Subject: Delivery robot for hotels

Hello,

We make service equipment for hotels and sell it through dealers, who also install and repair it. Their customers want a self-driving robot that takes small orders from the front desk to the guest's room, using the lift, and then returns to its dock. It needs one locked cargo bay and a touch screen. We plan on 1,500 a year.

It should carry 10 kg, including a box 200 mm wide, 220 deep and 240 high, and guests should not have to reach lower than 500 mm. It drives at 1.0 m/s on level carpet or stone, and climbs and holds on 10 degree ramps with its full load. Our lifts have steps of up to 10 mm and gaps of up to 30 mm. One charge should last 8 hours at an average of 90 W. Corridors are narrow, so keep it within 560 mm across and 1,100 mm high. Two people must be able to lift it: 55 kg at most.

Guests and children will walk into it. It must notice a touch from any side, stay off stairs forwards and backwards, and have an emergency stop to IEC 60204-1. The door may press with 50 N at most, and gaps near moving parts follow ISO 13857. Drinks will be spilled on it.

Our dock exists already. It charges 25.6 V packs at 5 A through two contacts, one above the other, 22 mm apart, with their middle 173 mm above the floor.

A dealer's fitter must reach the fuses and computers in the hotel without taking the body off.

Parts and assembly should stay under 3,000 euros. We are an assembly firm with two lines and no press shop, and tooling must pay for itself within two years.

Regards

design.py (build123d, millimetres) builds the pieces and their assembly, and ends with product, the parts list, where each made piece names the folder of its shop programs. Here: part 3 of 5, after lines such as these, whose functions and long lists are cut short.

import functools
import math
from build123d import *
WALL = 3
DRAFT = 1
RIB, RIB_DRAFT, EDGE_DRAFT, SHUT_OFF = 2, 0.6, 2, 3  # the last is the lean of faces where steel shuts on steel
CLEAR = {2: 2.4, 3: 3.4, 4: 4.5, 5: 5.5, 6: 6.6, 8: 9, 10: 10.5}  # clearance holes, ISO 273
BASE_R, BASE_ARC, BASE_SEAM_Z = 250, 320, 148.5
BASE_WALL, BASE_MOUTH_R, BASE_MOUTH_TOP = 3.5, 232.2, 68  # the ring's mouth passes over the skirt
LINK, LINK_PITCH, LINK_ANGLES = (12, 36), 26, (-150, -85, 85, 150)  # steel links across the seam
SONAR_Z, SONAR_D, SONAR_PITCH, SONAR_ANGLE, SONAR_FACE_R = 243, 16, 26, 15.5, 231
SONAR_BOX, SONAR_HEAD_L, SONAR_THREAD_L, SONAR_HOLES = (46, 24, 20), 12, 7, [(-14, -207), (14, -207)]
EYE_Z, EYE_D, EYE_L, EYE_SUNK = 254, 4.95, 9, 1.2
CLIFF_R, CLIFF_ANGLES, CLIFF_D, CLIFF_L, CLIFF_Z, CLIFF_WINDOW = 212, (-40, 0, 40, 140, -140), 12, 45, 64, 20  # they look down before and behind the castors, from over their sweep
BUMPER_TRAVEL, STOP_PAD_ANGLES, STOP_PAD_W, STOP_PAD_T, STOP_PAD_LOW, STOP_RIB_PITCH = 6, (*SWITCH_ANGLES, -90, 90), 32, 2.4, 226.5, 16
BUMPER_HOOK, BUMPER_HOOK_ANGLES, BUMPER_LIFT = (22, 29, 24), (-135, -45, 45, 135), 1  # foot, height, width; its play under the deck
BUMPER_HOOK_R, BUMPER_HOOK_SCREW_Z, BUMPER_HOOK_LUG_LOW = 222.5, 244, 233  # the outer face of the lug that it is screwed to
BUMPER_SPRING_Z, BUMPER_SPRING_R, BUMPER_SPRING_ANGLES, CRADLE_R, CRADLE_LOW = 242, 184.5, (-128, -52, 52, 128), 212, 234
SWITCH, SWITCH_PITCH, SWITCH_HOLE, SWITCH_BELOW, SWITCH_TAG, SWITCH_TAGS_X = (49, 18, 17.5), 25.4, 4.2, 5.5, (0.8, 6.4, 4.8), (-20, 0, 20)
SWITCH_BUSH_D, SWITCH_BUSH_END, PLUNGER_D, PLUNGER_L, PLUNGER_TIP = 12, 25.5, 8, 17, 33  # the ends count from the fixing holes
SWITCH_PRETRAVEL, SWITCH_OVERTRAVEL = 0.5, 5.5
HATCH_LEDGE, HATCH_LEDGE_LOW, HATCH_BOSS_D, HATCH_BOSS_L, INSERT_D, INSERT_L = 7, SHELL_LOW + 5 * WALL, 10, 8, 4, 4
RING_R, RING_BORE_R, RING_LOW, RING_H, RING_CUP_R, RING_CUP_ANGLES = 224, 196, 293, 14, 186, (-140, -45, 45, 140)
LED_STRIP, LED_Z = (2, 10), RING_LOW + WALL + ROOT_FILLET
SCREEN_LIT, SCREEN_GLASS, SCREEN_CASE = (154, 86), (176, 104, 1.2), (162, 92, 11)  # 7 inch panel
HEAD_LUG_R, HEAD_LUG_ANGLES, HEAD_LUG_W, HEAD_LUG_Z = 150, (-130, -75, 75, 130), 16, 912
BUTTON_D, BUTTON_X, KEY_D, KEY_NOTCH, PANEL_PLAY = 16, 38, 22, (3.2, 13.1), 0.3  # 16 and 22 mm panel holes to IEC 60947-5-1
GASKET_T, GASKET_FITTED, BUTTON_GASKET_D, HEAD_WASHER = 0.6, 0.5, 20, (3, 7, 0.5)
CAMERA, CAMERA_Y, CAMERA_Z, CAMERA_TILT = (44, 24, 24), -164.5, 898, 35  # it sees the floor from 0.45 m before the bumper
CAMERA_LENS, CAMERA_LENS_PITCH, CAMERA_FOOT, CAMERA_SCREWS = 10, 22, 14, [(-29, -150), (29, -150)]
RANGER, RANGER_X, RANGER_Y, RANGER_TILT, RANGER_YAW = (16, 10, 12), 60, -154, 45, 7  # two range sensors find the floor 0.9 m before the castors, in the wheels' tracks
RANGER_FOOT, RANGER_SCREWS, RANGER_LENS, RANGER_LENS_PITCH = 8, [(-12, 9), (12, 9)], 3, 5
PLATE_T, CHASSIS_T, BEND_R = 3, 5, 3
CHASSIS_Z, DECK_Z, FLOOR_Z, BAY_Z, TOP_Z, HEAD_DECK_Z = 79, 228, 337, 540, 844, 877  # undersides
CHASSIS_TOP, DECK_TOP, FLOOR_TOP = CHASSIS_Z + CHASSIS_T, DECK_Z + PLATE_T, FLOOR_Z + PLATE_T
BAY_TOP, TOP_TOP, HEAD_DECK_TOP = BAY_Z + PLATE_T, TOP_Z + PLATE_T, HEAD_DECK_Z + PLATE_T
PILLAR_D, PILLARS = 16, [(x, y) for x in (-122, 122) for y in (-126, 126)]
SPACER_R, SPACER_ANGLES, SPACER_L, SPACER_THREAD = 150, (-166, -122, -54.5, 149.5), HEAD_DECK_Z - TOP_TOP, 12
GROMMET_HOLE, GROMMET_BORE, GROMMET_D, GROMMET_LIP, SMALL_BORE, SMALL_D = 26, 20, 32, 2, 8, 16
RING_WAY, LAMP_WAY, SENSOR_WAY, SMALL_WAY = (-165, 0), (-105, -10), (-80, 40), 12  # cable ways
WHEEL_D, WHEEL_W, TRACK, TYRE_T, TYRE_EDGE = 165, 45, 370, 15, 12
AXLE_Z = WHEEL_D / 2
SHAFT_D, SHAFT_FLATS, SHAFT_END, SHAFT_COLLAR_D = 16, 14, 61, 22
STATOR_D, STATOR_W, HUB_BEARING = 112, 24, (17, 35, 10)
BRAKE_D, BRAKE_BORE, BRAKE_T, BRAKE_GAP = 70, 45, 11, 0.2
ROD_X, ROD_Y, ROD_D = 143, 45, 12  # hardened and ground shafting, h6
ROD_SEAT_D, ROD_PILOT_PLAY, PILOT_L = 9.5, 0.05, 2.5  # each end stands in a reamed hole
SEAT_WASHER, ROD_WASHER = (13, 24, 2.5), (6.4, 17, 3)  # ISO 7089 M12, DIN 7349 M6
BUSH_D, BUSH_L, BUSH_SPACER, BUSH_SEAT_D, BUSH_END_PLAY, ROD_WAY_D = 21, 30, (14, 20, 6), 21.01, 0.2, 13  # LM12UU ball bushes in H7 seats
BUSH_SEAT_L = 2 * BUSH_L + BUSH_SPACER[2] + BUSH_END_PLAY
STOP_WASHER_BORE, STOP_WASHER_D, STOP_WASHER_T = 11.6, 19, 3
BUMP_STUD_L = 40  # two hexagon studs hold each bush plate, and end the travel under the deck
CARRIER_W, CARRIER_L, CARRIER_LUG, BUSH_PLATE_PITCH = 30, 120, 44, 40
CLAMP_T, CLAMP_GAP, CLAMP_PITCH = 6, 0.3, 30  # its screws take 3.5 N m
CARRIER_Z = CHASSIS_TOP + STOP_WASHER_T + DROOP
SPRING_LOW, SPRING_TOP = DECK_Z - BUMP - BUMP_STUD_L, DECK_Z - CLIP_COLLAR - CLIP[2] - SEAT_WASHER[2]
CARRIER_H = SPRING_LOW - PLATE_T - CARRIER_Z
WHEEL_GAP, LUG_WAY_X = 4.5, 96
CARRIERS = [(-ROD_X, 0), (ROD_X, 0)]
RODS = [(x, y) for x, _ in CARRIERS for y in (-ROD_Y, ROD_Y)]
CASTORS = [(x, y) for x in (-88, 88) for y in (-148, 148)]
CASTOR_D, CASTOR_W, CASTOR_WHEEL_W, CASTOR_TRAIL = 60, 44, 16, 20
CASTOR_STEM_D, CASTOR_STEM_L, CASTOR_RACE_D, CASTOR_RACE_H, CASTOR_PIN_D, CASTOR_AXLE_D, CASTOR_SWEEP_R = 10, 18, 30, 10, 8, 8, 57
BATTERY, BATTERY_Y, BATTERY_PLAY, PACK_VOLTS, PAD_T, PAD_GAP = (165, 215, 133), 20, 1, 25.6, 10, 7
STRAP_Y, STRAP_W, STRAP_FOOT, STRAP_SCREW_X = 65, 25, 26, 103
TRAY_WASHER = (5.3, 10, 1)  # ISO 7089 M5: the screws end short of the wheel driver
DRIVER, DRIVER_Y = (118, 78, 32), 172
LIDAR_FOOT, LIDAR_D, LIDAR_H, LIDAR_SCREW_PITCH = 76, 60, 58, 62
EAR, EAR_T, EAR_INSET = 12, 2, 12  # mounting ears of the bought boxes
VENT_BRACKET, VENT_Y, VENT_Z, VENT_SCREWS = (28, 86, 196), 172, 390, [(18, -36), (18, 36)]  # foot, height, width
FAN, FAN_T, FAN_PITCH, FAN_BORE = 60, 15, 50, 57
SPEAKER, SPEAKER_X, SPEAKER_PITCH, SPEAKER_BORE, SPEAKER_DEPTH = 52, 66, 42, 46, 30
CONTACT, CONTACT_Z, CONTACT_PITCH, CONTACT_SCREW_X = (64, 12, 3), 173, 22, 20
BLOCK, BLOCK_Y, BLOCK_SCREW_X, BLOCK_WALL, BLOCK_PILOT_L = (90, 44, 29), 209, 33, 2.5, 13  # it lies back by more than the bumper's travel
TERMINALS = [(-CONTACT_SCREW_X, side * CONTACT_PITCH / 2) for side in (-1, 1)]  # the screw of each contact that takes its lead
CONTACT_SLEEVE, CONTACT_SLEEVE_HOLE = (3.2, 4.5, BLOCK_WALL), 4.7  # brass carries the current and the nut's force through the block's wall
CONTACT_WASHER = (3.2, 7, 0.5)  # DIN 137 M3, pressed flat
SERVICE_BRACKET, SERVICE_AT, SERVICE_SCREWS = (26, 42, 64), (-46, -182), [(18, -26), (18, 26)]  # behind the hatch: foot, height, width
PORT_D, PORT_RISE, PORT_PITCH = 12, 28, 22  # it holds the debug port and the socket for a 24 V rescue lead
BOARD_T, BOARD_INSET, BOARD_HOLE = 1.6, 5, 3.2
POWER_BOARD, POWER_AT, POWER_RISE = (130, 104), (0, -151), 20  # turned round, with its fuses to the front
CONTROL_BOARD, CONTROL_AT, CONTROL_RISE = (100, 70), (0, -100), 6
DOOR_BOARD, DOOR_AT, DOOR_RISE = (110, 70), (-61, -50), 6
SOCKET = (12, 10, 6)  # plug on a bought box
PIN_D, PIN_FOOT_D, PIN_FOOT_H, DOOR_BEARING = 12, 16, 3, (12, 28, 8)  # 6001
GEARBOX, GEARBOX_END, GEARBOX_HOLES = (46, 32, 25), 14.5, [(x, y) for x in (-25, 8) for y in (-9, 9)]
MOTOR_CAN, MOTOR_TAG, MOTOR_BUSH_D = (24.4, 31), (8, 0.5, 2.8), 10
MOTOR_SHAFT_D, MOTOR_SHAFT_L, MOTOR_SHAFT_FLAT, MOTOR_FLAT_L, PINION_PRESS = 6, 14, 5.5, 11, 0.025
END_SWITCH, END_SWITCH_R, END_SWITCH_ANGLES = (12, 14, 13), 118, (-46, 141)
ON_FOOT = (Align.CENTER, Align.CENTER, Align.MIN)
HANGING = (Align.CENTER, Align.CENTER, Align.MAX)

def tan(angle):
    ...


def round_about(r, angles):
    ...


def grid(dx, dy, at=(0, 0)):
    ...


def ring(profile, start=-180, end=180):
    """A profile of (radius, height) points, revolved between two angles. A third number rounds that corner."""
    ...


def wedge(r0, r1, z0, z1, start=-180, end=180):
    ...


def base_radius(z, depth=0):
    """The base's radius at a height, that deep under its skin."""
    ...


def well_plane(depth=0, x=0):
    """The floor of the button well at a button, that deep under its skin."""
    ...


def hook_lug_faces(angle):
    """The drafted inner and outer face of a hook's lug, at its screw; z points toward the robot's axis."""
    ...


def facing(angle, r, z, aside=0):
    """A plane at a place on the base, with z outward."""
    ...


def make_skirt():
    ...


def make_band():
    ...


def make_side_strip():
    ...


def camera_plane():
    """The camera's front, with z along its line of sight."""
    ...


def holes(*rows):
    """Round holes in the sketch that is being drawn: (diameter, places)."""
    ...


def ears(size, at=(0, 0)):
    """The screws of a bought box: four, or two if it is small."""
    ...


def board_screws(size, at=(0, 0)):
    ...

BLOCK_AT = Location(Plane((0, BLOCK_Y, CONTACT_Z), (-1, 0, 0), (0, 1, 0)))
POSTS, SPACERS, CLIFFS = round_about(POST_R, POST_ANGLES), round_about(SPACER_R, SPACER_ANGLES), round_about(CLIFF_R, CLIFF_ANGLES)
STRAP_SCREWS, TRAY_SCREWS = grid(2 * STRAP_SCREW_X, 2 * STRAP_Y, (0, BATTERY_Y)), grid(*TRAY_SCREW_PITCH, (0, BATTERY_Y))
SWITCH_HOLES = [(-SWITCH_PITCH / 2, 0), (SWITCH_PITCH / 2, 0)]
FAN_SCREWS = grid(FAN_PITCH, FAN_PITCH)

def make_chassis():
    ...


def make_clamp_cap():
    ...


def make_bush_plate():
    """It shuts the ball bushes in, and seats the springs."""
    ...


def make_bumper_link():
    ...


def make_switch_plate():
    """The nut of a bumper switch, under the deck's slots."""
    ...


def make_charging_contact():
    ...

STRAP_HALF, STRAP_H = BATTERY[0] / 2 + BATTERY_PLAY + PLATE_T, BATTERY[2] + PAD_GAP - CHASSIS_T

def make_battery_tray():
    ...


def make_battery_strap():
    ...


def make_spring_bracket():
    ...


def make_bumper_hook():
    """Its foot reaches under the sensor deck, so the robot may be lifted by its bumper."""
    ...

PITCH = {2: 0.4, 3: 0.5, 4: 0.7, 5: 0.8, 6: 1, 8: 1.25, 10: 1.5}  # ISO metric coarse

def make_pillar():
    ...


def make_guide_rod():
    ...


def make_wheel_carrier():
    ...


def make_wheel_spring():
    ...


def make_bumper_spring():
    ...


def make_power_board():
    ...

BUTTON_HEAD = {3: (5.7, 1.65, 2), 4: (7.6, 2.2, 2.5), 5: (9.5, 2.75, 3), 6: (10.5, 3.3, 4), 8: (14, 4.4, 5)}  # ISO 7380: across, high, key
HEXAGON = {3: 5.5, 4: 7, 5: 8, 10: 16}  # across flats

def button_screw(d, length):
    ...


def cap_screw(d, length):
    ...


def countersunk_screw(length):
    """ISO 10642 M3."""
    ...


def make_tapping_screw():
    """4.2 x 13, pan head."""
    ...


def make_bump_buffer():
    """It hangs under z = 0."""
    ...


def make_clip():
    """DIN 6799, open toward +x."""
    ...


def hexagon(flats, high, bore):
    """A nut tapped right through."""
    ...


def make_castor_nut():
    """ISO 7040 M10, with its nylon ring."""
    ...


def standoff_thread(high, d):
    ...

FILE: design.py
@functools.cache
def standoff(high, d=3):
    """Male-female, with a stud of twice its diameter below z = 0."""
    r, neck = d / 2, d / 2 - 0.65 * PITCH[d]
    with BuildPart() as spacer:
        add(Rot(0, 0, 30) * hexagon(HEXAGON[d], high, 0))
        add(ring([(0, 0), (neck, 0), (neck, -1.5 * PITCH[d]), (r, -1.5 * PITCH[d]), (r, 0.3 - 2 * d), (r - 0.3, -2 * d), (0, -2 * d)]))
        with Locations((0, 0, high)):
            Cylinder(r, standoff_thread(high, d), align=HANGING, mode=Mode.SUBTRACT)
    return spacer.part


def make_deck_spacer():
    with BuildPart() as spacer:
        add(Rot(0, 0, 30) * hexagon(HEXAGON[5], SPACER_L, 0))
        with Locations((0, 0, 0), (0, 0, SPACER_L - SPACER_THREAD)):
            Cylinder(5 / 2, SPACER_THREAD, align=ON_FOOT, mode=Mode.SUBTRACT)
    return spacer.part


def sleeve(bore, outside, high):
    return wedge(bore / 2, outside / 2, 0, high)


def bearing_rings(bore, outside, width):
    split_d = bore + 0.32 * (outside - bore)
    return sleeve(bore, split_d, width), sleeve(split_d + 0.1, outside, width)


def grommet(hole, bore, across):
    """The plate's upper face is z = 0."""
    with BuildPart() as guard:
        with Locations((0, 0, GROMMET_LIP / 2), (0, 0, -PLATE_T - GROMMET_LIP / 2)):
            Cylinder(across / 2, GROMMET_LIP)
        fillet(guard.edges().filter_by(GeomType.CIRCLE), 0.4 * GROMMET_LIP)
        Cylinder(hole / 2, PLATE_T, align=HANGING)
        Hole(bore / 2)
        fillet(guard.edges().filter_by(GeomType.CIRCLE).filter_by(lambda rim: abs(rim.radius - bore / 2) < 0.01), 0.2 * GROMMET_LIP)
    return guard.part


def make_ball_bush():
    with BuildPart() as bush:
        Cylinder(BUSH_D / 2, BUSH_L, align=ON_FOOT)
        chamfer(bush.edges().filter_by(GeomType.CIRCLE), 0.4)
        add([wedge(BUSH_D / 2 - 0.5, BUSH_D, z, z + 1.3) for z in (3.5, BUSH_L - 4.8)], mode=Mode.SUBTRACT)  # ring grooves
        with Locations((0, 0, 0), (0, 0, BUSH_L)):  # the seals lie a little inside the sleeve
            Cylinder(8.7, 1.2, mode=Mode.SUBTRACT)
        Hole(ROD_D / 2 + 0.02)
    return bush.part


HUB_BEARINGS_Z = (-WHEEL_W / 2 + 2, WHEEL_W / 2 - 4 - HUB_BEARING[2])
WINDING = (STATOR_D / 2 - 16, STATOR_D / 2 - 3, 4)  # inner and outer radius, height of the end turns
STATOR_WEB, ROTOR_ROOM = 4, WHEEL_W / 2 - 4.5  # from the wheel's middle to the face of the stator's web, and to the inside of a cover


def make_hub_stator():
    """Hub motor: the fixed shaft with its laminations; z points outward from the wheel's middle."""
    journal, seat, half, yoke = HUB_BEARING[0] / 2, -WHEEL_W / 2 - WHEEL_GAP, STATOR_W / 2, WINDING[0] - 4
    with BuildPart() as stator:
        add(ring([(4, -SHAFT_END), (SHAFT_D / 2, -SHAFT_END), (SHAFT_D / 2, seat), (SHAFT_COLLAR_D / 2, seat), (SHAFT_COLLAR_D / 2, HUB_BEARINGS_Z[0]), (journal, HUB_BEARINGS_Z[0]),
                  (journal, -STATOR_WEB), (yoke, -STATOR_WEB), (yoke, -half), (STATOR_D / 2, -half), (STATOR_D / 2, half), (yoke, half), (yoke, STATOR_WEB), (journal, STATOR_WEB),
                  (journal, HUB_BEARINGS_Z[1] + HUB_BEARING[2]), (0, HUB_BEARINGS_Z[1] + HUB_BEARING[2]), (0, 8 - SHAFT_END), (4, 8 - SHAFT_END)]))
        with Locations(*[(0, side * (SHAFT_FLATS + SHAFT_D) / 2, seat) for side in (-1, 1)]):
            Box(SHAFT_D, SHAFT_D, SHAFT_END, align=HANGING, mode=Mode.SUBTRACT)
    return stator.part


def make_hub_winding():
    r0, r1, high = WINDING
    return ring([(r0, 0), (r1, 0), (r1, high - 1.5), (r1 - 1.5, high), (r0 + 1.5, high), (r0, high - 1.5)])


def make_hub_brake():
    """Hub motor: the brake's coil, springs and armature, on the stator's web."""
    return wedge(BRAKE_BORE / 2, BRAKE_D / 2, STATOR_WEB, STATOR_WEB + BRAKE_T)


def make_hub_brake_disc():
    """Hub motor: the lining on the outer cover, drawn released."""
    return wedge(BRAKE_BORE / 2, BRAKE_D / 2, STATOR_WEB + BRAKE_T + BRAKE_GAP, ROTOR_ROOM)


def make_hub_rotor():
    """Hub motor: rim with its magnets, and both covers."""
    rim, half, gap, seat = WHEEL_D / 2 - TYRE_T, WHEEL_W / 2, STATOR_D / 2 + 0.6, HUB_BEARING[1] / 2
    room, boss, low, high = ROTOR_ROOM, seat + 4, HUB_BEARINGS_Z[0] + HUB_BEARING[2], HUB_BEARINGS_Z[1]
    return ring([(seat, -half + 1), (rim - 6, -half + 1), (rim - 5, -half), (rim, -half), (rim, half), (rim - 5, half), (rim - 6, half - 1), (0, half - 1), (0, half - 3.5), (seat, half - 3.5),
                 (seat, high), (boss, high), (boss, room), (gap, room), (gap, -room), (boss, -room), (boss, low), (seat, low)])


def make_tyre():
    with BuildPart() as tyre:
        Cylinder(WHEEL_D / 2, WHEEL_W)
        fillet(tyre.edges().filter_by(GeomType.CIRCLE), TYRE_EDGE)
        Hole(WHEEL_D / 2 - TYRE_T)
        add([wedge(WHEEL_D / 2 - 2, WHEEL_D, z - 1, z + 1) for z in (-6, 6)], mode=Mode.SUBTRACT)  # tread grooves
    return tyre.part


CASTOR_AXLE = Pos(0, CASTOR_TRAIL, CASTOR_D / 2 - CHASSIS_Z) * Rot(0, 90, 0)
CASTOR_PIN_L = 22


def make_castor_stem():
    r, race = CASTOR_STEM_D / 2, CASTOR_RACE_D / 2
    pin, end = CASTOR_PIN_D / 2, -CASTOR_RACE_H - CASTOR_PIN_L
    return ring([(0, CASTOR_STEM_L), (r - 1, CASTOR_STEM_L), (r, CASTOR_STEM_L - 1), (r, 0), (race - 3, 0), (race, -3), (race, -CASTOR_RACE_H), (pin, -CASTOR_RACE_H), (pin, end), (0, end)])

def make_castor_fork():
    web = CASTOR_W - 2 * CASTOR_WHEEL_W - 1
    axle = (CASTOR_TRAIL, CASTOR_D / 2 - CHASSIS_Z)
    with BuildPart() as fork:
        with Locations((0, 0, -CASTOR_RACE_H)):
            Cylinder(CASTOR_RACE_D / 2 - 1, 7, align=HANGING)
        with BuildSketch(Plane.YZ):
            Polygon((-10, -CASTOR_RACE_H - 3), (-10, axle[1] + 10), (axle[0] - 8, axle[1] - 12), (axle[0] + 12, axle[1]), (axle[0] + 12, axle[1] + 24), (10, -CASTOR_RACE_H - 3), align=None)
            with Locations(axle):
                Circle(CASTOR_D * 0.4)
                Circle(CASTOR_AXLE_D / 2 + 0.05, mode=Mode.SUBTRACT)
        extrude(amount=web / 2, both=True)
        with Locations((0, 0, -CASTOR_RACE_H)):
            Cylinder(CASTOR_PIN_D / 2 + 0.05, CASTOR_PIN_L + 0.2, align=HANGING, mode=Mode.SUBTRACT)
    return fork.part


def make_castor_wheels():
    with BuildPart() as wheels:
        with Locations(*[(0, 0, side * (CASTOR_W - CASTOR_WHEEL_W) / 2) for side in (-1, 1)]):
            Cylinder(CASTOR_D / 2, CASTOR_WHEEL_W)
        fillet(wheels.edges().filter_by(GeomType.CIRCLE), 4)
        add([wedge(8, CASTOR_D * 0.36, z - 2, z + 2) for z in (-CASTOR_W / 2, CASTOR_W / 2)], mode=Mode.SUBTRACT)
        Cylinder(CASTOR_AXLE_D / 2, CASTOR_W)
    return wheels.part


def boxed(size, sockets=(), aerials=(), fins=0):
    """A bought box on mounting ears, with plugs and aerials on its lid."""
    with BuildPart() as box:
        with BuildSketch():
            RectangleRounded(size[0] + 2 * EAR, size[1], 3)
            holes((CLEAR[3], ears(size)))
        extrude(amount=EAR_T)
        with BuildSketch():
            RectangleRounded(*size[:2], 3)
        extrude(amount=size[2])
        if fins:
            with Locations((0, -size[1] / 4, size[2])):
                with GridLocations(size[0] / (fins + 1), 1, fins, 1):
                    Box(4, size[1] / 2, 12, mode=Mode.SUBTRACT)
        for x, y in sockets:
            with Locations((x, y, size[2])):
                Box(*SOCKET, align=ON_FOOT)
        for x, y in aerials:
            with Locations((x, y, size[2])):
                Cone(4.5, 3, 60, align=ON_FOOT)
    return box.part


DRIVER_PLUGS = {"left": (-22, 17), "right": (22, 17), "supply": (-45, -13), "brakes": (45, -13), "bus": (10, -32)}
COMPUTER_PLUGS = {"screen": (-72, 45), "camera": (-72, 28), "debug": (-72, 11), "fan": (-40, 45), "left speaker": (-55, 45), "supply": (-22, 45), "link": (-6, 45), "lidar": (10, 45),
                  "router": (-31, 14), "radio": (58, 45), "right speaker": (74, 45)}
BATTERY_PLUG, GAUGE_PLUG = (0, -BATTERY[1] / 2, 90), (0, -BATTERY[1] / 2, 70)


def make_battery():
    with BuildPart() as battery:
        Box(*BATTERY, align=ON_FOOT)
        fillet(battery.edges(), 4)
        with Locations(BATTERY_PLUG):
            Box(18, 2 * SOCKET[2], 10)
        with Locations(GAUGE_PLUG):
            Box(SOCKET[0], 2 * SOCKET[2], 8)
    return battery.part


def make_lidar():
    with BuildPart() as lidar:
        with BuildSketch():
            RectangleRounded(LIDAR_FOOT, LIDAR_FOOT, 6)
            holes((CLEAR[3], grid(LIDAR_SCREW_PITCH, LIDAR_SCREW_PITCH)))
        extrude(amount=PLATE_T)
        r = LIDAR_D / 2
        add(ring([(0, 0), (r, 0), (r, LIDAR_H - 21), (r - 2, LIDAR_H - 20), (r - 5, LIDAR_H - 3), (r - 4, LIDAR_H - 3), (r - 5, LIDAR_H), (0, LIDAR_H)]))
        with Locations((0, r, 16)):
            Box(SOCKET[0], 2 * SOCKET[2], SOCKET[1])
    return lidar.part


def make_sonar():
    """A pair of ultrasonic heads in one case; the origin is on the robot's axis, at their height."""
    front = SONAR_HEAD_L - SONAR_FACE_R
    with BuildPart() as sonar:
        with Locations((0, front + SONAR_BOX[1] / 2, 0)):
            Box(*SONAR_BOX)
        with Locations(*[(x, y, SONAR_BOX[2] / 2) for x, y in SONAR_HOLES]):
            Hole(3 / 2, SONAR_THREAD_L)
        with Locations(*[Plane((side * SONAR_PITCH / 2, -SONAR_FACE_R, 0), z_dir=(0, 1, 0)) for side in (-1, 1)]):
            Cylinder(SONAR_D / 2, SONAR_HEAD_L, align=ON_FOOT)
            Cone(SONAR_D / 2 - 2, SONAR_D / 2 - 3, 1.5, align=ON_FOOT, mode=Mode.SUBTRACT)
    return sonar.part


def make_eye():
    """It looks along z."""
    return ring([(0, 1), (EYE_D / 2 - 1, 0.6), (EYE_D / 2, -0.5), (EYE_D / 2, -EYE_L), (0, -EYE_L)])


def make_cliff_sensor():
    """A threaded barrel that looks down from z = 0."""
    r = CLIFF_D / 2
    return ring([(0, 1), (r - 2, 1), (r - 1.5, 0), (r - 0.6, 0), (r, 0.6), (r, CLIFF_L - 2), (r - 2, CLIFF_L), (0, CLIFF_L)])


def plunger_plane(out):
    """Across a bumper switch's plunger, that far from the fixing holes."""
    return Plane((0, out, SWITCH[2] / 2), z_dir=(0, 1, 0))


def make_switch_case():
    """It lies on its side, with the plunger toward +y."""
    with BuildPart() as case:
        with BuildSketch():
            with Locations((0, -SWITCH_BELOW)):
                RectangleRounded(*SWITCH[:2], 2, align=(Align.CENTER, Align.MIN))
            holes((SWITCH_HOLE, SWITCH_HOLES))
        extrude(amount=SWITCH[2])
        with Locations(plunger_plane(0)):
            Cylinder(SWITCH_BUSH_D / 2, SWITCH_BUSH_END, align=ON_FOOT)
        with Locations(plunger_plane(PLUNGER_TIP - PLUNGER_L - SWITCH_PRETRAVEL - SWITCH_OVERTRAVEL)):
            Cylinder(PLUNGER_D / 2 + 0.05, PLUNGER_TIP, align=ON_FOOT, mode=Mode.SUBTRACT)
    return case.part


def make_switch_plunger():
    with BuildPart() as plunger:
        with Locations(plunger_plane(PLUNGER_TIP)):
            Cylinder(PLUNGER_D / 2, PLUNGER_L, align=HANGING)
        fillet(plunger.faces().sort_by(Axis.Y)[-1].edges(), 3)
    return plunger.part


def make_switch_tags():
    with BuildPart() as tags:
        with Locations(*[(x, -SWITCH_BELOW - SWITCH_TAG[1] / 2, SWITCH[2] / 2) for x in SWITCH_TAGS_X]):
            Box(*SWITCH_TAG)
            with Locations(Pos(0, -1) * Rot(0, 90, 0)):
                Cylinder(0.8, 2, mode=Mode.SUBTRACT)
    return tags.part


MOTOR_BACK = GEARBOX_END - GEARBOX[0] - MOTOR_CAN[1]
MOTOR_TAGS = [(MOTOR_BACK - MOTOR_TAG[0], side * 0.33 * MOTOR_CAN[0], -GEARBOX[2] / 2) for side in (-1, 1)]


def make_door_gearbox():
    """Worm gearmotor: its mounting face is z = 0, and the motor lies at -x."""
    middle = (GEARBOX_END - GEARBOX[0] / 2, 0)
    with BuildPart() as gearbox:
        with BuildSketch():
            with Locations(middle):
                RectangleRounded(*GEARBOX[:2], 3)
        extrude(amount=-GEARBOX[2])
        with BuildSketch(Plane.XY.offset(-2)):  # joint under the cover plate
            with Locations(middle):
                RectangleRounded(*GEARBOX[:2], 3)
                RectangleRounded(GEARBOX[0] - 0.8, GEARBOX[1] - 0.8, 2.6, mode=Mode.SUBTRACT)
        extrude(amount=-0.4, mode=Mode.SUBTRACT)
        Cylinder(MOTOR_BUSH_D / 2, 0.8, align=ON_FOOT)
        Hole(MOTOR_SHAFT_D / 2 + 0.05)
        with Locations(*GEARBOX_HOLES):
            Cylinder(3 / 2, 5, align=HANGING, mode=Mode.SUBTRACT)
    return gearbox.part


def make_door_motor():
    with BuildPart() as motor:
        back = Plane((MOTOR_BACK, 0, -GEARBOX[2] / 2), z_dir=(1, 0, 0))
        with Locations(back):
            Cylinder(MOTOR_CAN[0] / 2, MOTOR_CAN[1], align=ON_FOOT)
        fillet(motor.faces().sort_by(Axis.X)[0].edges(), 1.5)
        with Locations(back):
            Cylinder(0.2 * MOTOR_CAN[0], 2.4, align=HANGING)
    return motor.part


def make_door_motor_tags():
    with BuildPart() as tags:
        with Locations(*MOTOR_TAGS):
            with Locations((MOTOR_TAG[0] / 2, 0, 0)):
                Box(*MOTOR_TAG)
                Cylinder(0.6, 3, rotation=(90, 0, 0), mode=Mode.SUBTRACT)
    return tags.part


def make_door_motor_shaft():
    with BuildPart() as shaft:
        with Locations((0, 0, MOTOR_SHAFT_L)):
            Cylinder(MOTOR_SHAFT_D / 2, MOTOR_SHAFT_L + GEARBOX[2], align=HANGING)
        chamfer(shaft.edges().filter_by(GeomType.CIRCLE), 0.4)
        with Locations((MOTOR_SHAFT_FLAT, 0, MOTOR_SHAFT_L)):
            Box(MOTOR_SHAFT_D, MOTOR_SHAFT_D, MOTOR_FLAT_L, align=HANGING, mode=Mode.SUBTRACT)
    return shaft.part


def make_hatch_insert():
    return wedge(3 / 2, INSERT_D / 2, -INSERT_L, 0)


def make_fan():
    with BuildPart() as fan:
        with BuildSketch():
            RectangleRounded(FAN, FAN, 4)
            holes((FAN_BORE, [(0, 0)]), (CLEAR[3], FAN_SCREWS))
        extrude(amount=FAN_T)
        Cylinder(13, FAN_T - 1, align=ON_FOOT)
        with Locations(Rot(0, 0, 0), Rot(0, 0, 90)):
            Box(FAN - 1, 3, 2, align=ON_FOOT)
        with PolarLocations(19, 7):
            with Locations(Pos(0, 0, FAN_T / 2 + 1) * Rot(35, 0, 0)):
                Box(16, 12, 1)
    return fan.part


def make_speaker():
    r = SPEAKER_BORE / 2
    with BuildPart() as speaker:
        with BuildSketch():
            RectangleRounded(SPEAKER, SPEAKER, 4)
            holes((CLEAR[3], grid(SPEAKER_PITCH, SPEAKER_PITCH)))
        extrude(amount=EAR_T)
        add(ring([(0, 0), (r, 0), (r, 4), (12, 15), (17, 15), (17, SPEAKER_DEPTH - 3), (14, SPEAKER_DEPTH), (0, SPEAKER_DEPTH)]))
        Cone(r - 2, 7, 9, align=ON_FOOT, mode=Mode.SUBTRACT)
    return speaker.part


def make_camera():
    """It is sold on a tilted foot; the origin is on the floor under the robot's axis."""
    with BuildPart() as camera:
        with BuildSketch(camera_plane()):
            RectangleRounded(CAMERA[0], CAMERA[2], 3)
        extrude(amount=-CAMERA[1])
        with BuildSketch(Plane.XY.offset(HEAD_DECK_TOP)):
            with Locations((0, CAMERA_SCREWS[0][1])):
                SlotCenterToCenter(CAMERA_SCREWS[1][0] - CAMERA_SCREWS[0][0], CAMERA_FOOT)
            holes((CLEAR[3], CAMERA_SCREWS))
        extrude(amount=PLATE_T)
        with Locations((0, CAMERA_SCREWS[0][1], HEAD_DECK_TOP)):
            Box(CAMERA[0] / 2, CAMERA_FOOT - 4, CAMERA_Z - HEAD_DECK_TOP + 2, align=ON_FOOT)
        with Locations(camera_plane()):  # lamp and lens
            with GridLocations(CAMERA_LENS_PITCH, 1, 2, 1):
                Cone(2, CAMERA_LENS / 2, 2, align=HANGING, mode=Mode.SUBTRACT)
    return camera.part


def ranger_plane():
    """A range sensor's front over its foot, with z along its line of sight."""
    return Plane(Pos(0, 0, CAMERA_Z - HEAD_DECK_TOP) * Rot(90 + RANGER_TILT, 0, 0))


def make_ranger():
    """It is sold on a tilted foot."""
    (left, back), (right, _) = RANGER_SCREWS
    with BuildPart() as ranger:
        with BuildSketch(ranger_plane()):
            RectangleRounded(RANGER[0], RANGER[2], 2)
        extrude(amount=-RANGER[1])
        with BuildSketch():
            with Locations((0, back)):
                SlotCenterToCenter(right - left, RANGER_FOOT)
            holes((CLEAR[3], RANGER_SCREWS))
        extrude(amount=PLATE_T)
        with Locations((0, back - 1)):
            Box(RANGER[0] / 2, RANGER_FOOT / 2, CAMERA_Z - HEAD_DECK_TOP + 3, align=ON_FOOT)
        with Locations(ranger_plane()):  # lamp and lens
            with GridLocations(RANGER_LENS_PITCH, 1, 2, 1):
                Hole(RANGER_LENS / 2, 1)
    return ranger.part


def make_screen():
    """The face of the glass is z = 0."""
    with BuildPart() as screen:
        with BuildSketch():
            RectangleRounded(*SCREEN_GLASS[:2], 8)
        extrude(amount=-SCREEN_GLASS[2])
        with BuildSketch():
            RectangleRounded(*SCREEN_CASE[:2], 3)
        extrude(amount=-SCREEN_CASE[2])
        Box(*SCREEN_LIT, SCREEN_GLASS[2], align=HANGING, mode=Mode.SUBTRACT)
        with Locations((0, SCREEN_CASE[1] / 4, -SCREEN_CASE[2])):
            Box(*SOCKET, align=HANGING)
    return screen.part


def make_screen_panel():
    with BuildPart() as panel:
        Box(*SCREEN_LIT, SCREEN_GLASS[2], align=HANGING)
    return panel.part


EMERGENCY_STOP_D = 16  # threaded body in the hole
EMERGENCY_STOP_COLLAR = 20  # collar diameter
EMERGENCY_STOP_COLLAR_H = 5  # collar height
EMERGENCY_STOP_HEAD = 30  # mushroom head diameter
EMERGENCY_STOP_HEAD_H = 14  # head height
EMERGENCY_STOP_RISE = 27  # head's top above the panel, without a key
EMERGENCY_STOP_TRAVEL = 4  # travel to the latch
EMERGENCY_STOP_KEY_D = 0  # lock barrel in the head, 0 for twist release
EMERGENCY_STOP_PANEL = 2  # panel thickness that it is drawn for
EMERGENCY_STOP_MAX_PANEL = 3.5  # thickest panel
EMERGENCY_STOP_NUT = 20  # fixing ring diameter
EMERGENCY_STOP_NUT_H = 4  # fixing ring height
EMERGENCY_STOP_DEEP = 28  # depth behind the panel's front, without solder tabs
EMERGENCY_STOP_BLOCK_W = 8.8  # width of one contact block
EMERGENCY_STOP_BLOCK_L = 17.8  # length of the contact blocks
EMERGENCY_STOP_BLOCKS = 2  # contact blocks side by side
EMERGENCY_STOP_SCREW = 0  # head of a terminal screw, turned from behind (0: solder tabs)
EMERGENCY_STOP_TERM_W = 2.8  # solder tab's width (0: screw terminals)
EMERGENCY_STOP_TERM_T = 0.5  # solder tab's thickness
EMERGENCY_STOP_TERM_L = 6  # solder tab's length


def make_emergency_stop_body():
    with BuildPart() as body:
        Cylinder(EMERGENCY_STOP_COLLAR / 2, EMERGENCY_STOP_COLLAR_H, align=(Align.CENTER, Align.CENTER, Align.MIN))
        fillet(body.edges().group_by(Axis.Z)[-1], 1.2)
        Cylinder(EMERGENCY_STOP_D / 2, EMERGENCY_STOP_MAX_PANEL + EMERGENCY_STOP_NUT_H + 2, rotation=(180, 0, 0), align=(Align.CENTER, Align.CENTER, Align.MIN))
        with Locations((0, 0, EMERGENCY_STOP_COLLAR_H)):
            Cylinder(0.41 * EMERGENCY_STOP_D + 0.15, 2 * EMERGENCY_STOP_TRAVEL + 2, mode=Mode.SUBTRACT)  # the head's stem slides here
    return body.part


def make_emergency_stop_head():
    with BuildPart() as head:
        with Locations((0, 0, EMERGENCY_STOP_RISE - EMERGENCY_STOP_HEAD_H / 2)):
            Cylinder(EMERGENCY_STOP_HEAD / 2, EMERGENCY_STOP_HEAD_H)
        fillet(head.edges().group_by(Axis.Z)[-1], 0.5 * EMERGENCY_STOP_HEAD_H)
        fillet(head.edges().group_by(Axis.Z)[0], 1.5)
        with Locations((0, 0, EMERGENCY_STOP_COLLAR_H - 0.8)):
            Cylinder(0.41 * EMERGENCY_STOP_D, EMERGENCY_STOP_RISE - EMERGENCY_STOP_COLLAR_H - 2, align=(Align.CENTER, Align.CENTER, Align.MIN))
        if EMERGENCY_STOP_KEY_D:
            with Locations((0, 0, EMERGENCY_STOP_RISE - 1)):
                Cylinder(EMERGENCY_STOP_KEY_D / 2, 5, align=(Align.CENTER, Align.CENTER, Align.MIN))
            with Locations((0, 0, EMERGENCY_STOP_RISE + 4)):
                Box(2, 0.55 * EMERGENCY_STOP_KEY_D, 6, mode=Mode.SUBTRACT)  # keyway
        else:
            with BuildSketch(Plane.XY.offset(EMERGENCY_STOP_RISE)):  # arrows that show the way to turn
                for a in (0, 120, 240):
                    SlotArc(CenterArc((0, 0), 0.19 * EMERGENCY_STOP_HEAD, a, 60), 0.035 * EMERGENCY_STOP_HEAD)
                    with Locations(Location((0.19 * EMERGENCY_STOP_HEAD * math.cos(math.radians(a)), 0.19 * EMERGENCY_STOP_HEAD * math.sin(math.radians(a)), 0), (0, 0, a + 30))):
                        RegularPolygon(0.07 * EMERGENCY_STOP_HEAD, 3)
            extrude(amount=-0.7, mode=Mode.SUBTRACT)
    return head.part


def make_emergency_stop_nut():
    with BuildPart() as nut:
        with Locations((0, 0, -EMERGENCY_STOP_PANEL - EMERGENCY_STOP_NUT_H / 2)):
            Cylinder(EMERGENCY_STOP_NUT / 2, EMERGENCY_STOP_NUT_H)
            with PolarLocations(EMERGENCY_STOP_NUT / 2, 12):
                Cylinder(0.05 * EMERGENCY_STOP_NUT, EMERGENCY_STOP_NUT_H, mode=Mode.SUBTRACT)
            Cylinder(EMERGENCY_STOP_D / 2, EMERGENCY_STOP_NUT_H, mode=Mode.SUBTRACT)
    return nut.part


def make_emergency_stop_contacts():
    top = -EMERGENCY_STOP_MAX_PANEL - EMERGENCY_STOP_NUT_H - 2
    with BuildPart() as contacts:
        with Locations((0, 0, top - 3)):
            Box(EMERGENCY_STOP_COLLAR, EMERGENCY_STOP_COLLAR, 6)  # coupling on the body's end
        fillet(contacts.edges().filter_by(Axis.Z), 2)
        with Locations((0, 0, (top - 6 - EMERGENCY_STOP_DEEP) / 2)):
            with GridLocations(EMERGENCY_STOP_BLOCK_W, 0, EMERGENCY_STOP_BLOCKS, 1):
                Box(EMERGENCY_STOP_BLOCK_W - 0.3, EMERGENCY_STOP_BLOCK_L, EMERGENCY_STOP_DEEP + top - 6)
        if EMERGENCY_STOP_SCREW:
            with GridLocations(EMERGENCY_STOP_BLOCK_W, EMERGENCY_STOP_BLOCK_L, EMERGENCY_STOP_BLOCKS, 2):
                with Locations((0, 0, 8 - EMERGENCY_STOP_DEEP)):
                    Box(4.5, 12, 4.5, mode=Mode.SUBTRACT)  # the wire goes in at the block's end
            with GridLocations(EMERGENCY_STOP_BLOCK_W, EMERGENCY_STOP_BLOCK_L - 10, EMERGENCY_STOP_BLOCKS, 2):
                with Locations((0, 0, -EMERGENCY_STOP_DEEP)):
                    Cylinder(EMERGENCY_STOP_SCREW / 2 + 0.5, 6, mode=Mode.SUBTRACT)
                with Locations((0, 0, 2.2 - EMERGENCY_STOP_DEEP)):
                    Cylinder(EMERGENCY_STOP_SCREW / 2, 2.4)  # terminal screw, sunk
                with Locations((0, 0, 1 - EMERGENCY_STOP_DEEP)):
                    Box(EMERGENCY_STOP_SCREW, 1, 1.6, mode=Mode.SUBTRACT)
        else:
            with Locations((0, 0, -EMERGENCY_STOP_DEEP - EMERGENCY_STOP_TERM_L / 2)):
                with GridLocations(EMERGENCY_STOP_BLOCK_W, EMERGENCY_STOP_BLOCK_L - 1.6 * EMERGENCY_STOP_TERM_W, EMERGENCY_STOP_BLOCKS, 2):
                    Box(EMERGENCY_STOP_TERM_W, EMERGENCY_STOP_TERM_T, EMERGENCY_STOP_TERM_L)
    return contacts.part


PANEL_PUSH_BUTTON_BARREL = 16  # barrel thread, major diameter
PANEL_PUSH_BUTTON_HEAD = 18  # head diameter
PANEL_PUSH_BUTTON_HEAD_H = 2  # head height
PANEL_PUSH_BUTTON_BUTTON = 12  # button diameter
PANEL_PUSH_BUTTON_RAISE = 0.3  # how far the button stands above the head
PANEL_PUSH_BUTTON_TRAVEL = 2.5  # button travel
PANEL_PUSH_BUTTON_THREAD_L = 15  # threaded length behind the panel's front
PANEL_PUSH_BUTTON_DEPTH = 26  # depth behind the panel's front, without the tabs
PANEL_PUSH_BUTTON_TABS = [[-4.0, 0], [0, 0], [4.0, 0]]  # tabs' places, x and y
PANEL_PUSH_BUTTON_TAB_L = 7  # tab length
PANEL_PUSH_BUTTON_NUT = 18  # nut across flats
PANEL_PUSH_BUTTON_PANEL = 2  # panel thickness for which the nut is drawn
PANEL_PUSH_BUTTON_RING = []  # diameter of the light ring, on lit sizes


def make_panel_push_button_body():
    with BuildPart() as body:
        with Locations((0, 0, PANEL_PUSH_BUTTON_HEAD_H / 2)):
            Cylinder(PANEL_PUSH_BUTTON_HEAD / 2, PANEL_PUSH_BUTTON_HEAD_H)
        chamfer(body.edges().sort_by(Axis.Z)[-1], 0.8)
        with Locations((0, 0, -PANEL_PUSH_BUTTON_THREAD_L / 2)):
            Cylinder(PANEL_PUSH_BUTTON_BARREL / 2, PANEL_PUSH_BUTTON_THREAD_L)
        with Locations((0, 0, -PANEL_PUSH_BUTTON_DEPTH / 2)):
            Cylinder(PANEL_PUSH_BUTTON_BARREL / 2 - 1, PANEL_PUSH_BUTTON_DEPTH)  # plastic switch block
        with Locations(*[(x, y, -PANEL_PUSH_BUTTON_DEPTH - PANEL_PUSH_BUTTON_TAB_L / 2) for x, y in PANEL_PUSH_BUTTON_TABS]):
            Box(0.5, 2.2 if PANEL_PUSH_BUTTON_BARREL < 14 else 2.8, PANEL_PUSH_BUTTON_TAB_L)
        with Locations(*[Location((x, y, -PANEL_PUSH_BUTTON_DEPTH - PANEL_PUSH_BUTTON_TAB_L + 2), (0, 90, 0)) for x, y in PANEL_PUSH_BUTTON_TABS]):
            Cylinder(0.6, 1, mode=Mode.SUBTRACT)
        for ring in PANEL_PUSH_BUTTON_RING:  # light ring round the button
            with Locations((0, 0, PANEL_PUSH_BUTTON_HEAD_H)):
                Cylinder(ring / 2, 0.5, mode=Mode.SUBTRACT)
        with Locations((0, 0, PANEL_PUSH_BUTTON_HEAD_H - 2.6 - PANEL_PUSH_BUTTON_TRAVEL)):
            Cylinder(PANEL_PUSH_BUTTON_BUTTON / 2 + 0.1, 9, align=(Align.CENTER, Align.CENTER, Align.MIN), mode=Mode.SUBTRACT)
    return body.part


def make_panel_push_button_button():
    with BuildPart() as button:
        with Locations((0, 0, PANEL_PUSH_BUTTON_HEAD_H - 2.5)):
            Cylinder(PANEL_PUSH_BUTTON_BUTTON / 2, 2.5 + PANEL_PUSH_BUTTON_RAISE, align=(Align.CENTER, Align.CENTER, Align.MIN))
        fillet(button.edges().sort_by(Axis.Z)[-1], 0.25)
    return button.part


def make_panel_push_button_nut():
    with BuildPart() as nut:
        with BuildSketch(Plane.XY.offset(-PANEL_PUSH_BUTTON_PANEL)):
            RegularPolygon(PANEL_PUSH_BUTTON_NUT / 2, 6, major_radius=False)
            Circle(PANEL_PUSH_BUTTON_BARREL / 2 + 0.04, mode=Mode.SUBTRACT)
        extrude(amount=-3)
    return nut.part


KEY_BEZEL, KEY_RIM, KEY_FACE, KEY_BARREL_L = 30, 9, 19, 16  # bezel across and high, the lock in it, and the M22 barrel
KEY_PANEL, KEY_DEPTH = 2, 45  # the panel that its nut is drawn for, and the depth behind the bezel
KEY_BLOCK, KEY_BLOCK_PITCH, KEY_ENTRY_Z = (9.8, 40, 25), 20, -37  # two contact blocks, with a wire entry at each end


def make_key_switch_head():
    with BuildPart() as head:
        Cylinder(KEY_BEZEL / 2, KEY_RIM, align=ON_FOOT)
        chamfer(head.edges().group_by(Axis.Z)[-1], 1.5)
        Cylinder(KEY_D / 2, KEY_BARREL_L, align=HANGING)
        with Locations((0, 11.5)):  # the lug that sits in the hole's notch
            Box(3, 2.4, 0.8 * KEY_PANEL, align=HANGING)
        with Locations((0, 0, KEY_RIM)):
            Cylinder(KEY_FACE / 2 + 0.15, KEY_RIM - 2, align=HANGING, mode=Mode.SUBTRACT)
        with Locations((0, 0, -KEY_BARREL_L)):
            Cylinder(8, KEY_BARREL_L - 2, align=ON_FOOT, mode=Mode.SUBTRACT)
    return head.part


def make_key_switch_lock():
    """The key is out."""
    with BuildPart() as lock:
        with Locations((0, 0, KEY_RIM + 1.5)):
            Cylinder(KEY_FACE / 2, KEY_RIM - 0.5, align=HANGING)
            chamfer(lock.edges().group_by(Axis.Z)[-1], 0.6)
            Box(2, 8, 6, align=HANGING, mode=Mode.SUBTRACT)  # keyway
    return lock.part


def make_key_switch_nut():
    with BuildPart() as nut:
        with BuildSketch(Plane.XY.offset(-KEY_PANEL)):
            Circle(14.3)
            Circle(KEY_D / 2, mode=Mode.SUBTRACT)
            with PolarLocations(14.6, 12):  # grips for the ring spanner
                Circle(1.2, mode=Mode.SUBTRACT)
        extrude(amount=-5)
    return nut.part


def make_key_switch_contacts():
    with BuildPart() as contacts:
        with Locations((0, 0, -KEY_BARREL_L)):  # the carrier, clamped on the barrel
            Box(30, 34, 8)
            Cylinder(KEY_D / 2 + 0.05, 4, align=ON_FOOT, mode=Mode.SUBTRACT)
        with Locations((0, 0, -KEY_DEPTH)):
            with GridLocations(KEY_BLOCK_PITCH, 1, 2, 1):
                Box(*KEY_BLOCK, align=ON_FOOT)
            with GridLocations(KEY_BLOCK_PITCH, KEY_BLOCK[1] - 10, 2, 2):  # over the terminal screws
                Cylinder(3.3, 2, align=ON_FOOT, mode=Mode.SUBTRACT)
        with Locations((0, 0, KEY_ENTRY_Z)):
            with GridLocations(KEY_BLOCK_PITCH, KEY_BLOCK[1], 2, 2):
                Box(5, 8, 4, mode=Mode.SUBTRACT)
    return contacts.part


DC_PANEL_SOCKET_PIN = 2.45  # centre pin, for a 5.5 x 2.5 barrel plug to IEC 60130-10
DC_PANEL_SOCKET_MOUTH = 6.3  # opening for the plug
DC_PANEL_SOCKET_FLANGE = 13.8  # flange diameter
DC_PANEL_SOCKET_FLANGE_H = 2  # flange height
DC_PANEL_SOCKET_NECK = 12  # major diameter of the neck's thread
DC_PANEL_SOCKET_FLATS = 11  # across the neck's two flats
DC_PANEL_SOCKET_LEN = 14  # neck length behind the panel's front
DC_PANEL_SOCKET_DEEP = 10  # depth that the plug enters
DC_PANEL_SOCKET_PANEL = 2  # panel thickness as drawn
DC_PANEL_SOCKET_NUT = 14  # nut, across flats
DC_PANEL_SOCKET_NUT_H = 4.3  # nut height
DC_PANEL_SOCKET_TAGS = [[0, 0], [0, -4], [0, 4]]  # solder tags, as [x, y]: centre pin, sleeve, switch
DC_PANEL_SOCKET_TAG = [2.2, 0.4, 4.5]  # tag: width, thickness, length


def make_dc_panel_socket_body():
    with BuildPart() as body:
        Cylinder(DC_PANEL_SOCKET_NECK / 2, DC_PANEL_SOCKET_LEN, align=(Align.CENTER, Align.CENTER, Align.MAX))
        Box(DC_PANEL_SOCKET_NECK, DC_PANEL_SOCKET_FLATS, 2 * DC_PANEL_SOCKET_LEN, mode=Mode.INTERSECT)  # two flats keep it from turning
        Cylinder(DC_PANEL_SOCKET_FLANGE / 2, DC_PANEL_SOCKET_FLANGE_H, align=(Align.CENTER, Align.CENTER, Align.MIN))
        chamfer(body.edges().group_by(Axis.Z)[-1], 0.5)
        with Locations((0, 0, DC_PANEL_SOCKET_FLANGE_H)):
            Cylinder(DC_PANEL_SOCKET_MOUTH / 2, DC_PANEL_SOCKET_DEEP, align=(Align.CENTER, Align.CENTER, Align.MAX), mode=Mode.SUBTRACT)
    return body.part


def make_dc_panel_socket_metal():
    wide, thick, long = DC_PANEL_SOCKET_TAG
    with BuildPart() as metal:
        with Locations((0, 0, DC_PANEL_SOCKET_FLANGE_H - DC_PANEL_SOCKET_DEEP)):
            Cylinder(DC_PANEL_SOCKET_PIN / 2, DC_PANEL_SOCKET_DEEP - 1, align=(Align.CENTER, Align.CENTER, Align.MIN))
        fillet(metal.edges().group_by(Axis.Z)[-1], 0.3 * DC_PANEL_SOCKET_PIN)
        for x, y in DC_PANEL_SOCKET_TAGS:
            with Locations((x, y, -DC_PANEL_SOCKET_LEN - long / 2)):
                Box(wide, thick, long)
            with Locations(Location((x, y, -DC_PANEL_SOCKET_LEN - 0.65 * long), (90, 0, 0))):
                Cylinder(0.28 * wide, 2, mode=Mode.SUBTRACT)  # wire eye
    return metal.part


def make_dc_panel_socket_nut():
    with BuildPart() as nut:
        with BuildSketch(Plane.XY.offset(-DC_PANEL_SOCKET_PANEL)):
            RegularPolygon(DC_PANEL_SOCKET_NUT / 2, 6, major_radius=False, rotation=30)
            Circle(DC_PANEL_SOCKET_NECK / 2 + 0.02, mode=Mode.SUBTRACT)
        extrude(amount=-DC_PANEL_SOCKET_NUT_H)
    return nut.part


SOLDER_TAG_HOLE, SOLDER_TAG_RING, SOLDER_TAG_T, SOLDER_TAG_W, SOLDER_TAG_EYE = 3.2, 5.5, 0.3, 3, 1.4
SOLDER_TAG_BEND, SOLDER_TAG_TAIL, SOLDER_TAG_ANGLE = 4.5, 7.5, 45  # screw to bend, bend to end, and the tail's rise
SOLDER_TAG_TAIL_AT = Pos(SOLDER_TAG_BEND, 0, SOLDER_TAG_T / 2) * Rot(0, -SOLDER_TAG_ANGLE, 0)


def make_solder_tag():
    """Its ring lies on z = 0, and its tail rises toward +x."""
    eye_x = SOLDER_TAG_TAIL - SOLDER_TAG_W / 2
    with BuildPart() as tag:
        with BuildSketch():
            Circle(SOLDER_TAG_RING / 2)
            Rectangle(SOLDER_TAG_BEND, SOLDER_TAG_W, align=(Align.MIN, Align.CENTER))
            Circle(SOLDER_TAG_HOLE / 2, mode=Mode.SUBTRACT)
        extrude(amount=SOLDER_TAG_T)
        with Locations(SOLDER_TAG_TAIL_AT * Rot(90, 0, 0)):
            Cylinder(SOLDER_TAG_T / 2, SOLDER_TAG_W)
        with BuildSketch(Plane(SOLDER_TAG_TAIL_AT).offset(-SOLDER_TAG_T / 2)):
            Rectangle(eye_x, SOLDER_TAG_W, align=(Align.MIN, Align.CENTER))
            with Locations((eye_x, 0)):
                Circle(SOLDER_TAG_W / 2)
                Circle(SOLDER_TAG_EYE / 2, mode=Mode.SUBTRACT)
        extrude(amount=SOLDER_TAG_T)
    return tag.part


def gasket(bore, across, notch=None):
    """The seal under a bezel, drawn unsqueezed."""
    with BuildPart() as seal:
        with BuildSketch():
            Circle(across / 2)
            Circle(bore / 2, mode=Mode.SUBTRACT)
            if notch:
                Rectangle(*notch, align=(Align.CENTER, Align.MIN), mode=Mode.SUBTRACT)
        extrude(amount=GASKET_T)
    return seal.part


PORT_COLLAR, PORT_MOUTH, PORT_THREAD_L, PORT_DEEP = (15, 2), (8.5, 5), 12, 20


def make_debug_port():
    """Its collar stands on z = 0."""
    r, (across, high), (mouth, sunk) = PORT_D / 2, PORT_COLLAR, PORT_MOUTH
    return ring([(0, -PORT_DEEP), (r - 1, -PORT_DEEP), (r - 1, -PORT_THREAD_L), (r, -PORT_THREAD_L), (r, 0), (across / 2, 0), (across / 2, high - 0.8), (across / 2 - 0.8, high),
                 (mouth / 2, high), (mouth / 2, -sunk), (0, -sunk)])


def make_led_strip():
    r = RING_BORE_R + RIB
    lean = LED_STRIP[1] * tan(DRAFT)
    return ring([(r + lean, 0), (r + lean + LED_STRIP[0], 0), (r + LED_STRIP[0], LED_STRIP[1]), (r + 0.02, LED_STRIP[1])], -88, 268)


def block(size, align=ON_FOOT):
    with BuildPart() as part:
        Box(*size, align=align)
    return part.part


# ---------------------------------------------------------------- assembly


def on(places, z, piece):
    """Copies that stand on the height z; a screw points down from it."""
    return [Pos(x, y, z) * piece for x, y in places]


def under(places, z, piece):
    """Copies that hang from the height z; a screw points up from it."""
    return [Pos(x, y, z) * Rot(180, 0, 0) * piece for x, y in places]


def named(name, count, first=1):
    return [f"{name}-{k}" for k in range(first, first + count)]


def run(body, d, *corners):
    """The points of a cable along straight runs between corners, bent at a radius of a little over three diameters."""
    corners = [Vector(c) for c in corners]
    ways = [(b - a).normalized() for a, b in zip(corners, corners[1:])]
    points = [(corners[0], ways[0])]
    for corner, a, b in zip(corners[1:], ways, ways[1:]):
        reach = 3.2 * d * tan(a.get_angle(b) / 2)
        points += [(corner - a * reach, a), (corner + b * reach, b)]
    points.append((corners[-1], ways[-1]))
    points = points[:1] + [p for p, q in zip(points[1:], points[2:]) if (p[0] - q[0]).length > 1] + points[-1:]
    return [[body, [round(v, 1) for v in p], [round(v, 3) for v in way]] for p, way in points]


def cable(d, *corners, colour="black", after=()):
    return {"d": d, "finish": colour + " rubber", "through": [*after, *run("frame", d, *corners)]}


def twin(d, apart, *corners):
    """A red and a black lead side by side."""
    return [cable(d, *[Vector(c) + Vector(apart) * side / 2 for c in corners], colour=colour) for side, colour in ((1, "red"), (-1, "black"))]


def socket_place(size, socket):
    """The middle of a socket's mouth on a board's edge, and the way that it faces."""
    edge, along = socket
    way = {"right": (1, 0), "left": (-1, 0), "rear": (0, 1), "front": (0, -1)}[edge]
    return ((way[0] * size[0] / 2, along) if way[0] else (along, way[1] * size[1] / 2)), way


if __name__ == "__main__":
    SIDES = [Rot(0, 0, 180), Rot(0, 0, 0)]  # left, right
    wheels_at = [side * Location(Plane((TRACK / 2, 0, AXLE_Z), (0, 1, 0), (1, 0, 0))) for side in SIDES]
    cap_z = AXLE_Z - SHAFT_FLATS / 2 - CLAMP_T
    straps = [(0, BATTERY_Y - STRAP_Y), (0, BATTERY_Y + STRAP_Y)]
    bush_z = CARRIER_Z + CARRIER_H - BUSH_SEAT_L
    vent_at = Location(Plane((0, VENT_Y - PLATE_T, VENT_Z), (1, 0, 0), (0, -1, 0)))
    contact_screws = grid(2 * CONTACT_SCREW_X, CONTACT_PITCH)
    block_inside = BLOCK[2] - BLOCK_WALL
    terminals_at = [BLOCK_AT * seat for seat in under(TERMINALS, block_inside, Location())]
    power_at, stop_at, key_at = [Location(well_plane(-GASKET_FITTED, x)) for x in (-BUTTON_X, 0, BUTTON_X)]
    nut_shift = lambda drawn_for: Pos(0, 0, drawn_for - WALL - GASKET_FITTED)
    port_at, lead_at = [Location(Plane((SERVICE_AT[0] + side * PORT_PITCH / 2, SERVICE_AT[1], FLOOR_TOP + PORT_RISE), (1, 0, 0), (0, -1, 0))) for side in (1, -1)]
    spring_seats = [facing(angle, BUMPER_SPRING_R, BUMPER_SPRING_Z) for angle in BUMPER_SPRING_ANGLES]
    hook_seats = [Location(hook_lug_faces(angle)[1]) for angle in BUMPER_HOOK_ANGLES]
    hook_lug_t = STOP_PAD_T + 2 * (BUMPER_HOOK_SCREW_Z + BUTTON_HEAD[5][0] / 2 - BUMPER_HOOK_LUG_LOW) * tan(RIB_DRAFT)
    link_r = math.sqrt(base_radius(BASE_SEAM_Z + LINK[1] / 2, BASE_WALL) ** 2 - (LINK[0] / 2) ** 2) - PLATE_T

    power_z, control_z, door_board_z = CHASSIS_TOP + POWER_RISE, DECK_TOP + CONTROL_RISE, HEAD_DECK_TOP + DOOR_RISE
    head_lugs = round_about(HEAD_LUG_R, HEAD_LUG_ANGLES)

    hub_inner, hub_outer = bearing_rings(*HUB_BEARING)
    door_inner, door_outer = bearing_rings(*DOOR_BEARING)
    hub_stator, hub_winding, hub_rotor, tyre, bush = make_hub_stator(), make_hub_winding(), make_hub_rotor(), make_tyre(), make_ball_bush()
    hub_brake, brake_disc, rod_washer, panel_nut = make_hub_brake(), make_hub_brake_disc(), sleeve(*ROD_WASHER), hexagon(PORT_D + 2, 3, PORT_D)
    spring_bracket, bumper_spring, link, link_screw, eye = make_spring_bracket(), make_bumper_spring(), make_bumper_link(), countersunk_screw(8), make_eye()
    stop_washer, large_grommet, small_grommet = sleeve(STOP_WASHER_BORE, STOP_WASHER_D, STOP_WASHER_T), grommet(GROMMET_HOLE, GROMMET_BORE, GROMMET_D), grommet(SMALL_WAY, SMALL_BORE, SMALL_D)
    band, side_strip, sonar, speaker, contact = make_band(), make_side_strip(), make_sonar(), make_speaker(), make_charging_contact()
    switch_case, switch_plunger, switch_tags, end_switch = make_switch_case(), make_switch_plunger(), make_switch_tags(), boxed(END_SWITCH)
    switch_plate, bumper_hook, ranger, button_gasket = make_switch_plate(), make_bumper_hook(), make_ranger(), gasket(BUTTON_D, BUTTON_GASKET_D)
    castor_wheels, countersunk, tapping, small_nut = make_castor_wheels(), countersunk_screw(10), make_tapping_screw(), hexagon(HEXAGON[3], 2.4, 3)
    contact_sleeve, solder_tag, contact_washer = sleeve(*CONTACT_SLEEVE), make_solder_tag(), sleeve(*CONTACT_WASHER)

    assembly = Compound(children=[
        Pos(0, 0, CHASSIS_Z) * make_chassis(),  # Chassis-1
        *on(CASTORS, CHASSIS_Z, make_castor_stem()),  # Castor stem
        *on(CASTORS, CHASSIS_Z, make_castor_fork()),  # Castor fork
        *[Pos(x, y, CHASSIS_Z) * CASTOR_AXLE * castor_wheels for x, y in CASTORS],  # Castor wheels
        *on(CASTORS, CHASSIS_TOP, make_castor_nut()),  # Castor nut
        *on(PILLARS, CHASSIS_TOP, make_pillar()),  # Pillar
        *under(PILLARS, CHASSIS_Z, button_screw(6, 16)),  # Pillar screw
        *on(PILLARS, DECK_TOP, button_screw(6, 16)),  # Pillar screw
        *on(RODS, CHASSIS_TOP - PILOT_L, make_guide_rod()),  # Guide rod
        *under(RODS, CHASSIS_Z, rod_washer),  # Rod washer
        *on(RODS, DECK_TOP, rod_washer),  # Rod washer
        *under(RODS, CHASSIS_Z - ROD_WASHER[2], button_screw(6, 12)),  # Rod screw
        *on(RODS, DECK_TOP + ROD_WASHER[2], button_screw(6, 12)),  # Rod screw
        *on(RODS, CHASSIS_TOP, stop_washer),  # Stop washer
        *on(RODS, SPRING_LOW, make_wheel_spring()),  # Wheel spring
        *on(CARRIERS, DECK_Z, make_bump_buffer()),  # Bump buffer
        *on(CARRIERS, DECK_TOP, button_screw(6, 8)),  # Buffer screw
        *on(RODS, SPRING_TOP, sleeve(*SEAT_WASHER)),  # Seat washer
        *on(RODS, SPRING_TOP + SEAT_WASHER[2], make_clip()),  # Seat clip
        *on(CARRIERS, CARRIER_Z, make_wheel_carrier()),  # Wheel carrier
        *on(RODS, bush_z, bush),  # Ball bush
        *on(RODS, bush_z + BUSH_L, sleeve(*BUSH_SPACER)),  # Bush spacer
        *on(RODS, bush_z + BUSH_L + BUSH_SPACER[2], bush),  # Ball bush
        *on(CARRIERS, CARRIER_Z + CARRIER_H, make_bush_plate()),  # Bush plate
        *on(grid(2 * ROD_X, BUSH_PLATE_PITCH), SPRING_LOW, standoff(BUMP_STUD_L, 4)),  # Bump stud
        *on(CARRIERS, cap_z, make_clamp_cap()),  # Clamp cap
        *under(grid(2 * ROD_X, CLAMP_PITCH), cap_z, cap_screw(6, 16)),  # Clamp screw
        *[at * hub_stator for at in wheels_at],  # Hub stator
        *[at * Rot(turn, 0, 0) * Pos(0, 0, STATOR_W / 2) * hub_winding for at in wheels_at for turn in (0, 180)],  # Hub winding
        *[at * Pos(0, 0, z) * hub_inner for at in wheels_at for z in HUB_BEARINGS_Z],  # Hub bearing inner ring
        *[at * Pos(0, 0, z) * hub_outer for at in wheels_at for z in HUB_BEARINGS_Z],  # Hub bearing outer ring
        *[at * hub_brake for at in wheels_at],  # Hub brake
        *[at * brake_disc for at in wheels_at],  # Hub brake disc
        *[at * hub_rotor for at in wheels_at],  # Hub rotor
        *[at * tyre for at in wheels_at],  # Tyre
        Pos(0, BATTERY_Y, CHASSIS_Z - PLATE_T) * make_battery_tray(),  # Battery tray-1
        *under(TRAY_SCREWS, CHASSIS_Z - PLATE_T, sleeve(*TRAY_WASHER)),  # Tray washer
        *under(TRAY_SCREWS, CHASSIS_Z - PLATE_T - TRAY_WASHER[2], button_screw(5, 8)),  # Tray screw
        Pos(0, BATTERY_Y, CHASSIS_Z) * make_battery(),  # Battery-1
        *under(straps, CHASSIS_TOP + STRAP_H + PLATE_T, make_battery_strap()),  # Battery strap
        *under(straps, CHASSIS_TOP + STRAP_H, block((BATTERY[0] - 25, STRAP_W, PAD_T))),  # Battery pad
        *on(STRAP_SCREWS, CHASSIS_TOP + PLATE_T, button_screw(5, 8)),  # Strap screw
        Pos(0, DRIVER_Y, CHASSIS_TOP) * boxed(DRIVER, DRIVER_PLUGS.values()),  # Wheel driver-1
        *on(ears(DRIVER, (0, DRIVER_Y)), CHASSIS_TOP + EAR_T, button_screw(3, 6)),  # Driver screw
        *on(board_screws(POWER_BOARD, POWER_AT), CHASSIS_TOP, standoff(POWER_RISE)),  # Tall standoff
        Pos(*POWER_AT, power_z) * Rot(0, 0, 180) * make_power_board(),  # Power board-1
        *on(board_screws(POWER_BOARD, POWER_AT), power_z + BOARD_T, button_screw(3, 5)),  # Board screw
        *on(CLIFFS, CLIFF_Z, make_cliff_sensor()),  # Cliff sensor
        *on(CLIFFS, CHASSIS_TOP, panel_nut),  # Cliff sensor nut
        *under(CLIFFS, CHASSIS_Z, panel_nut),  # Cliff sensor nut
        Pos(0, 0, 0) * make_skirt(),  # Skirt-1
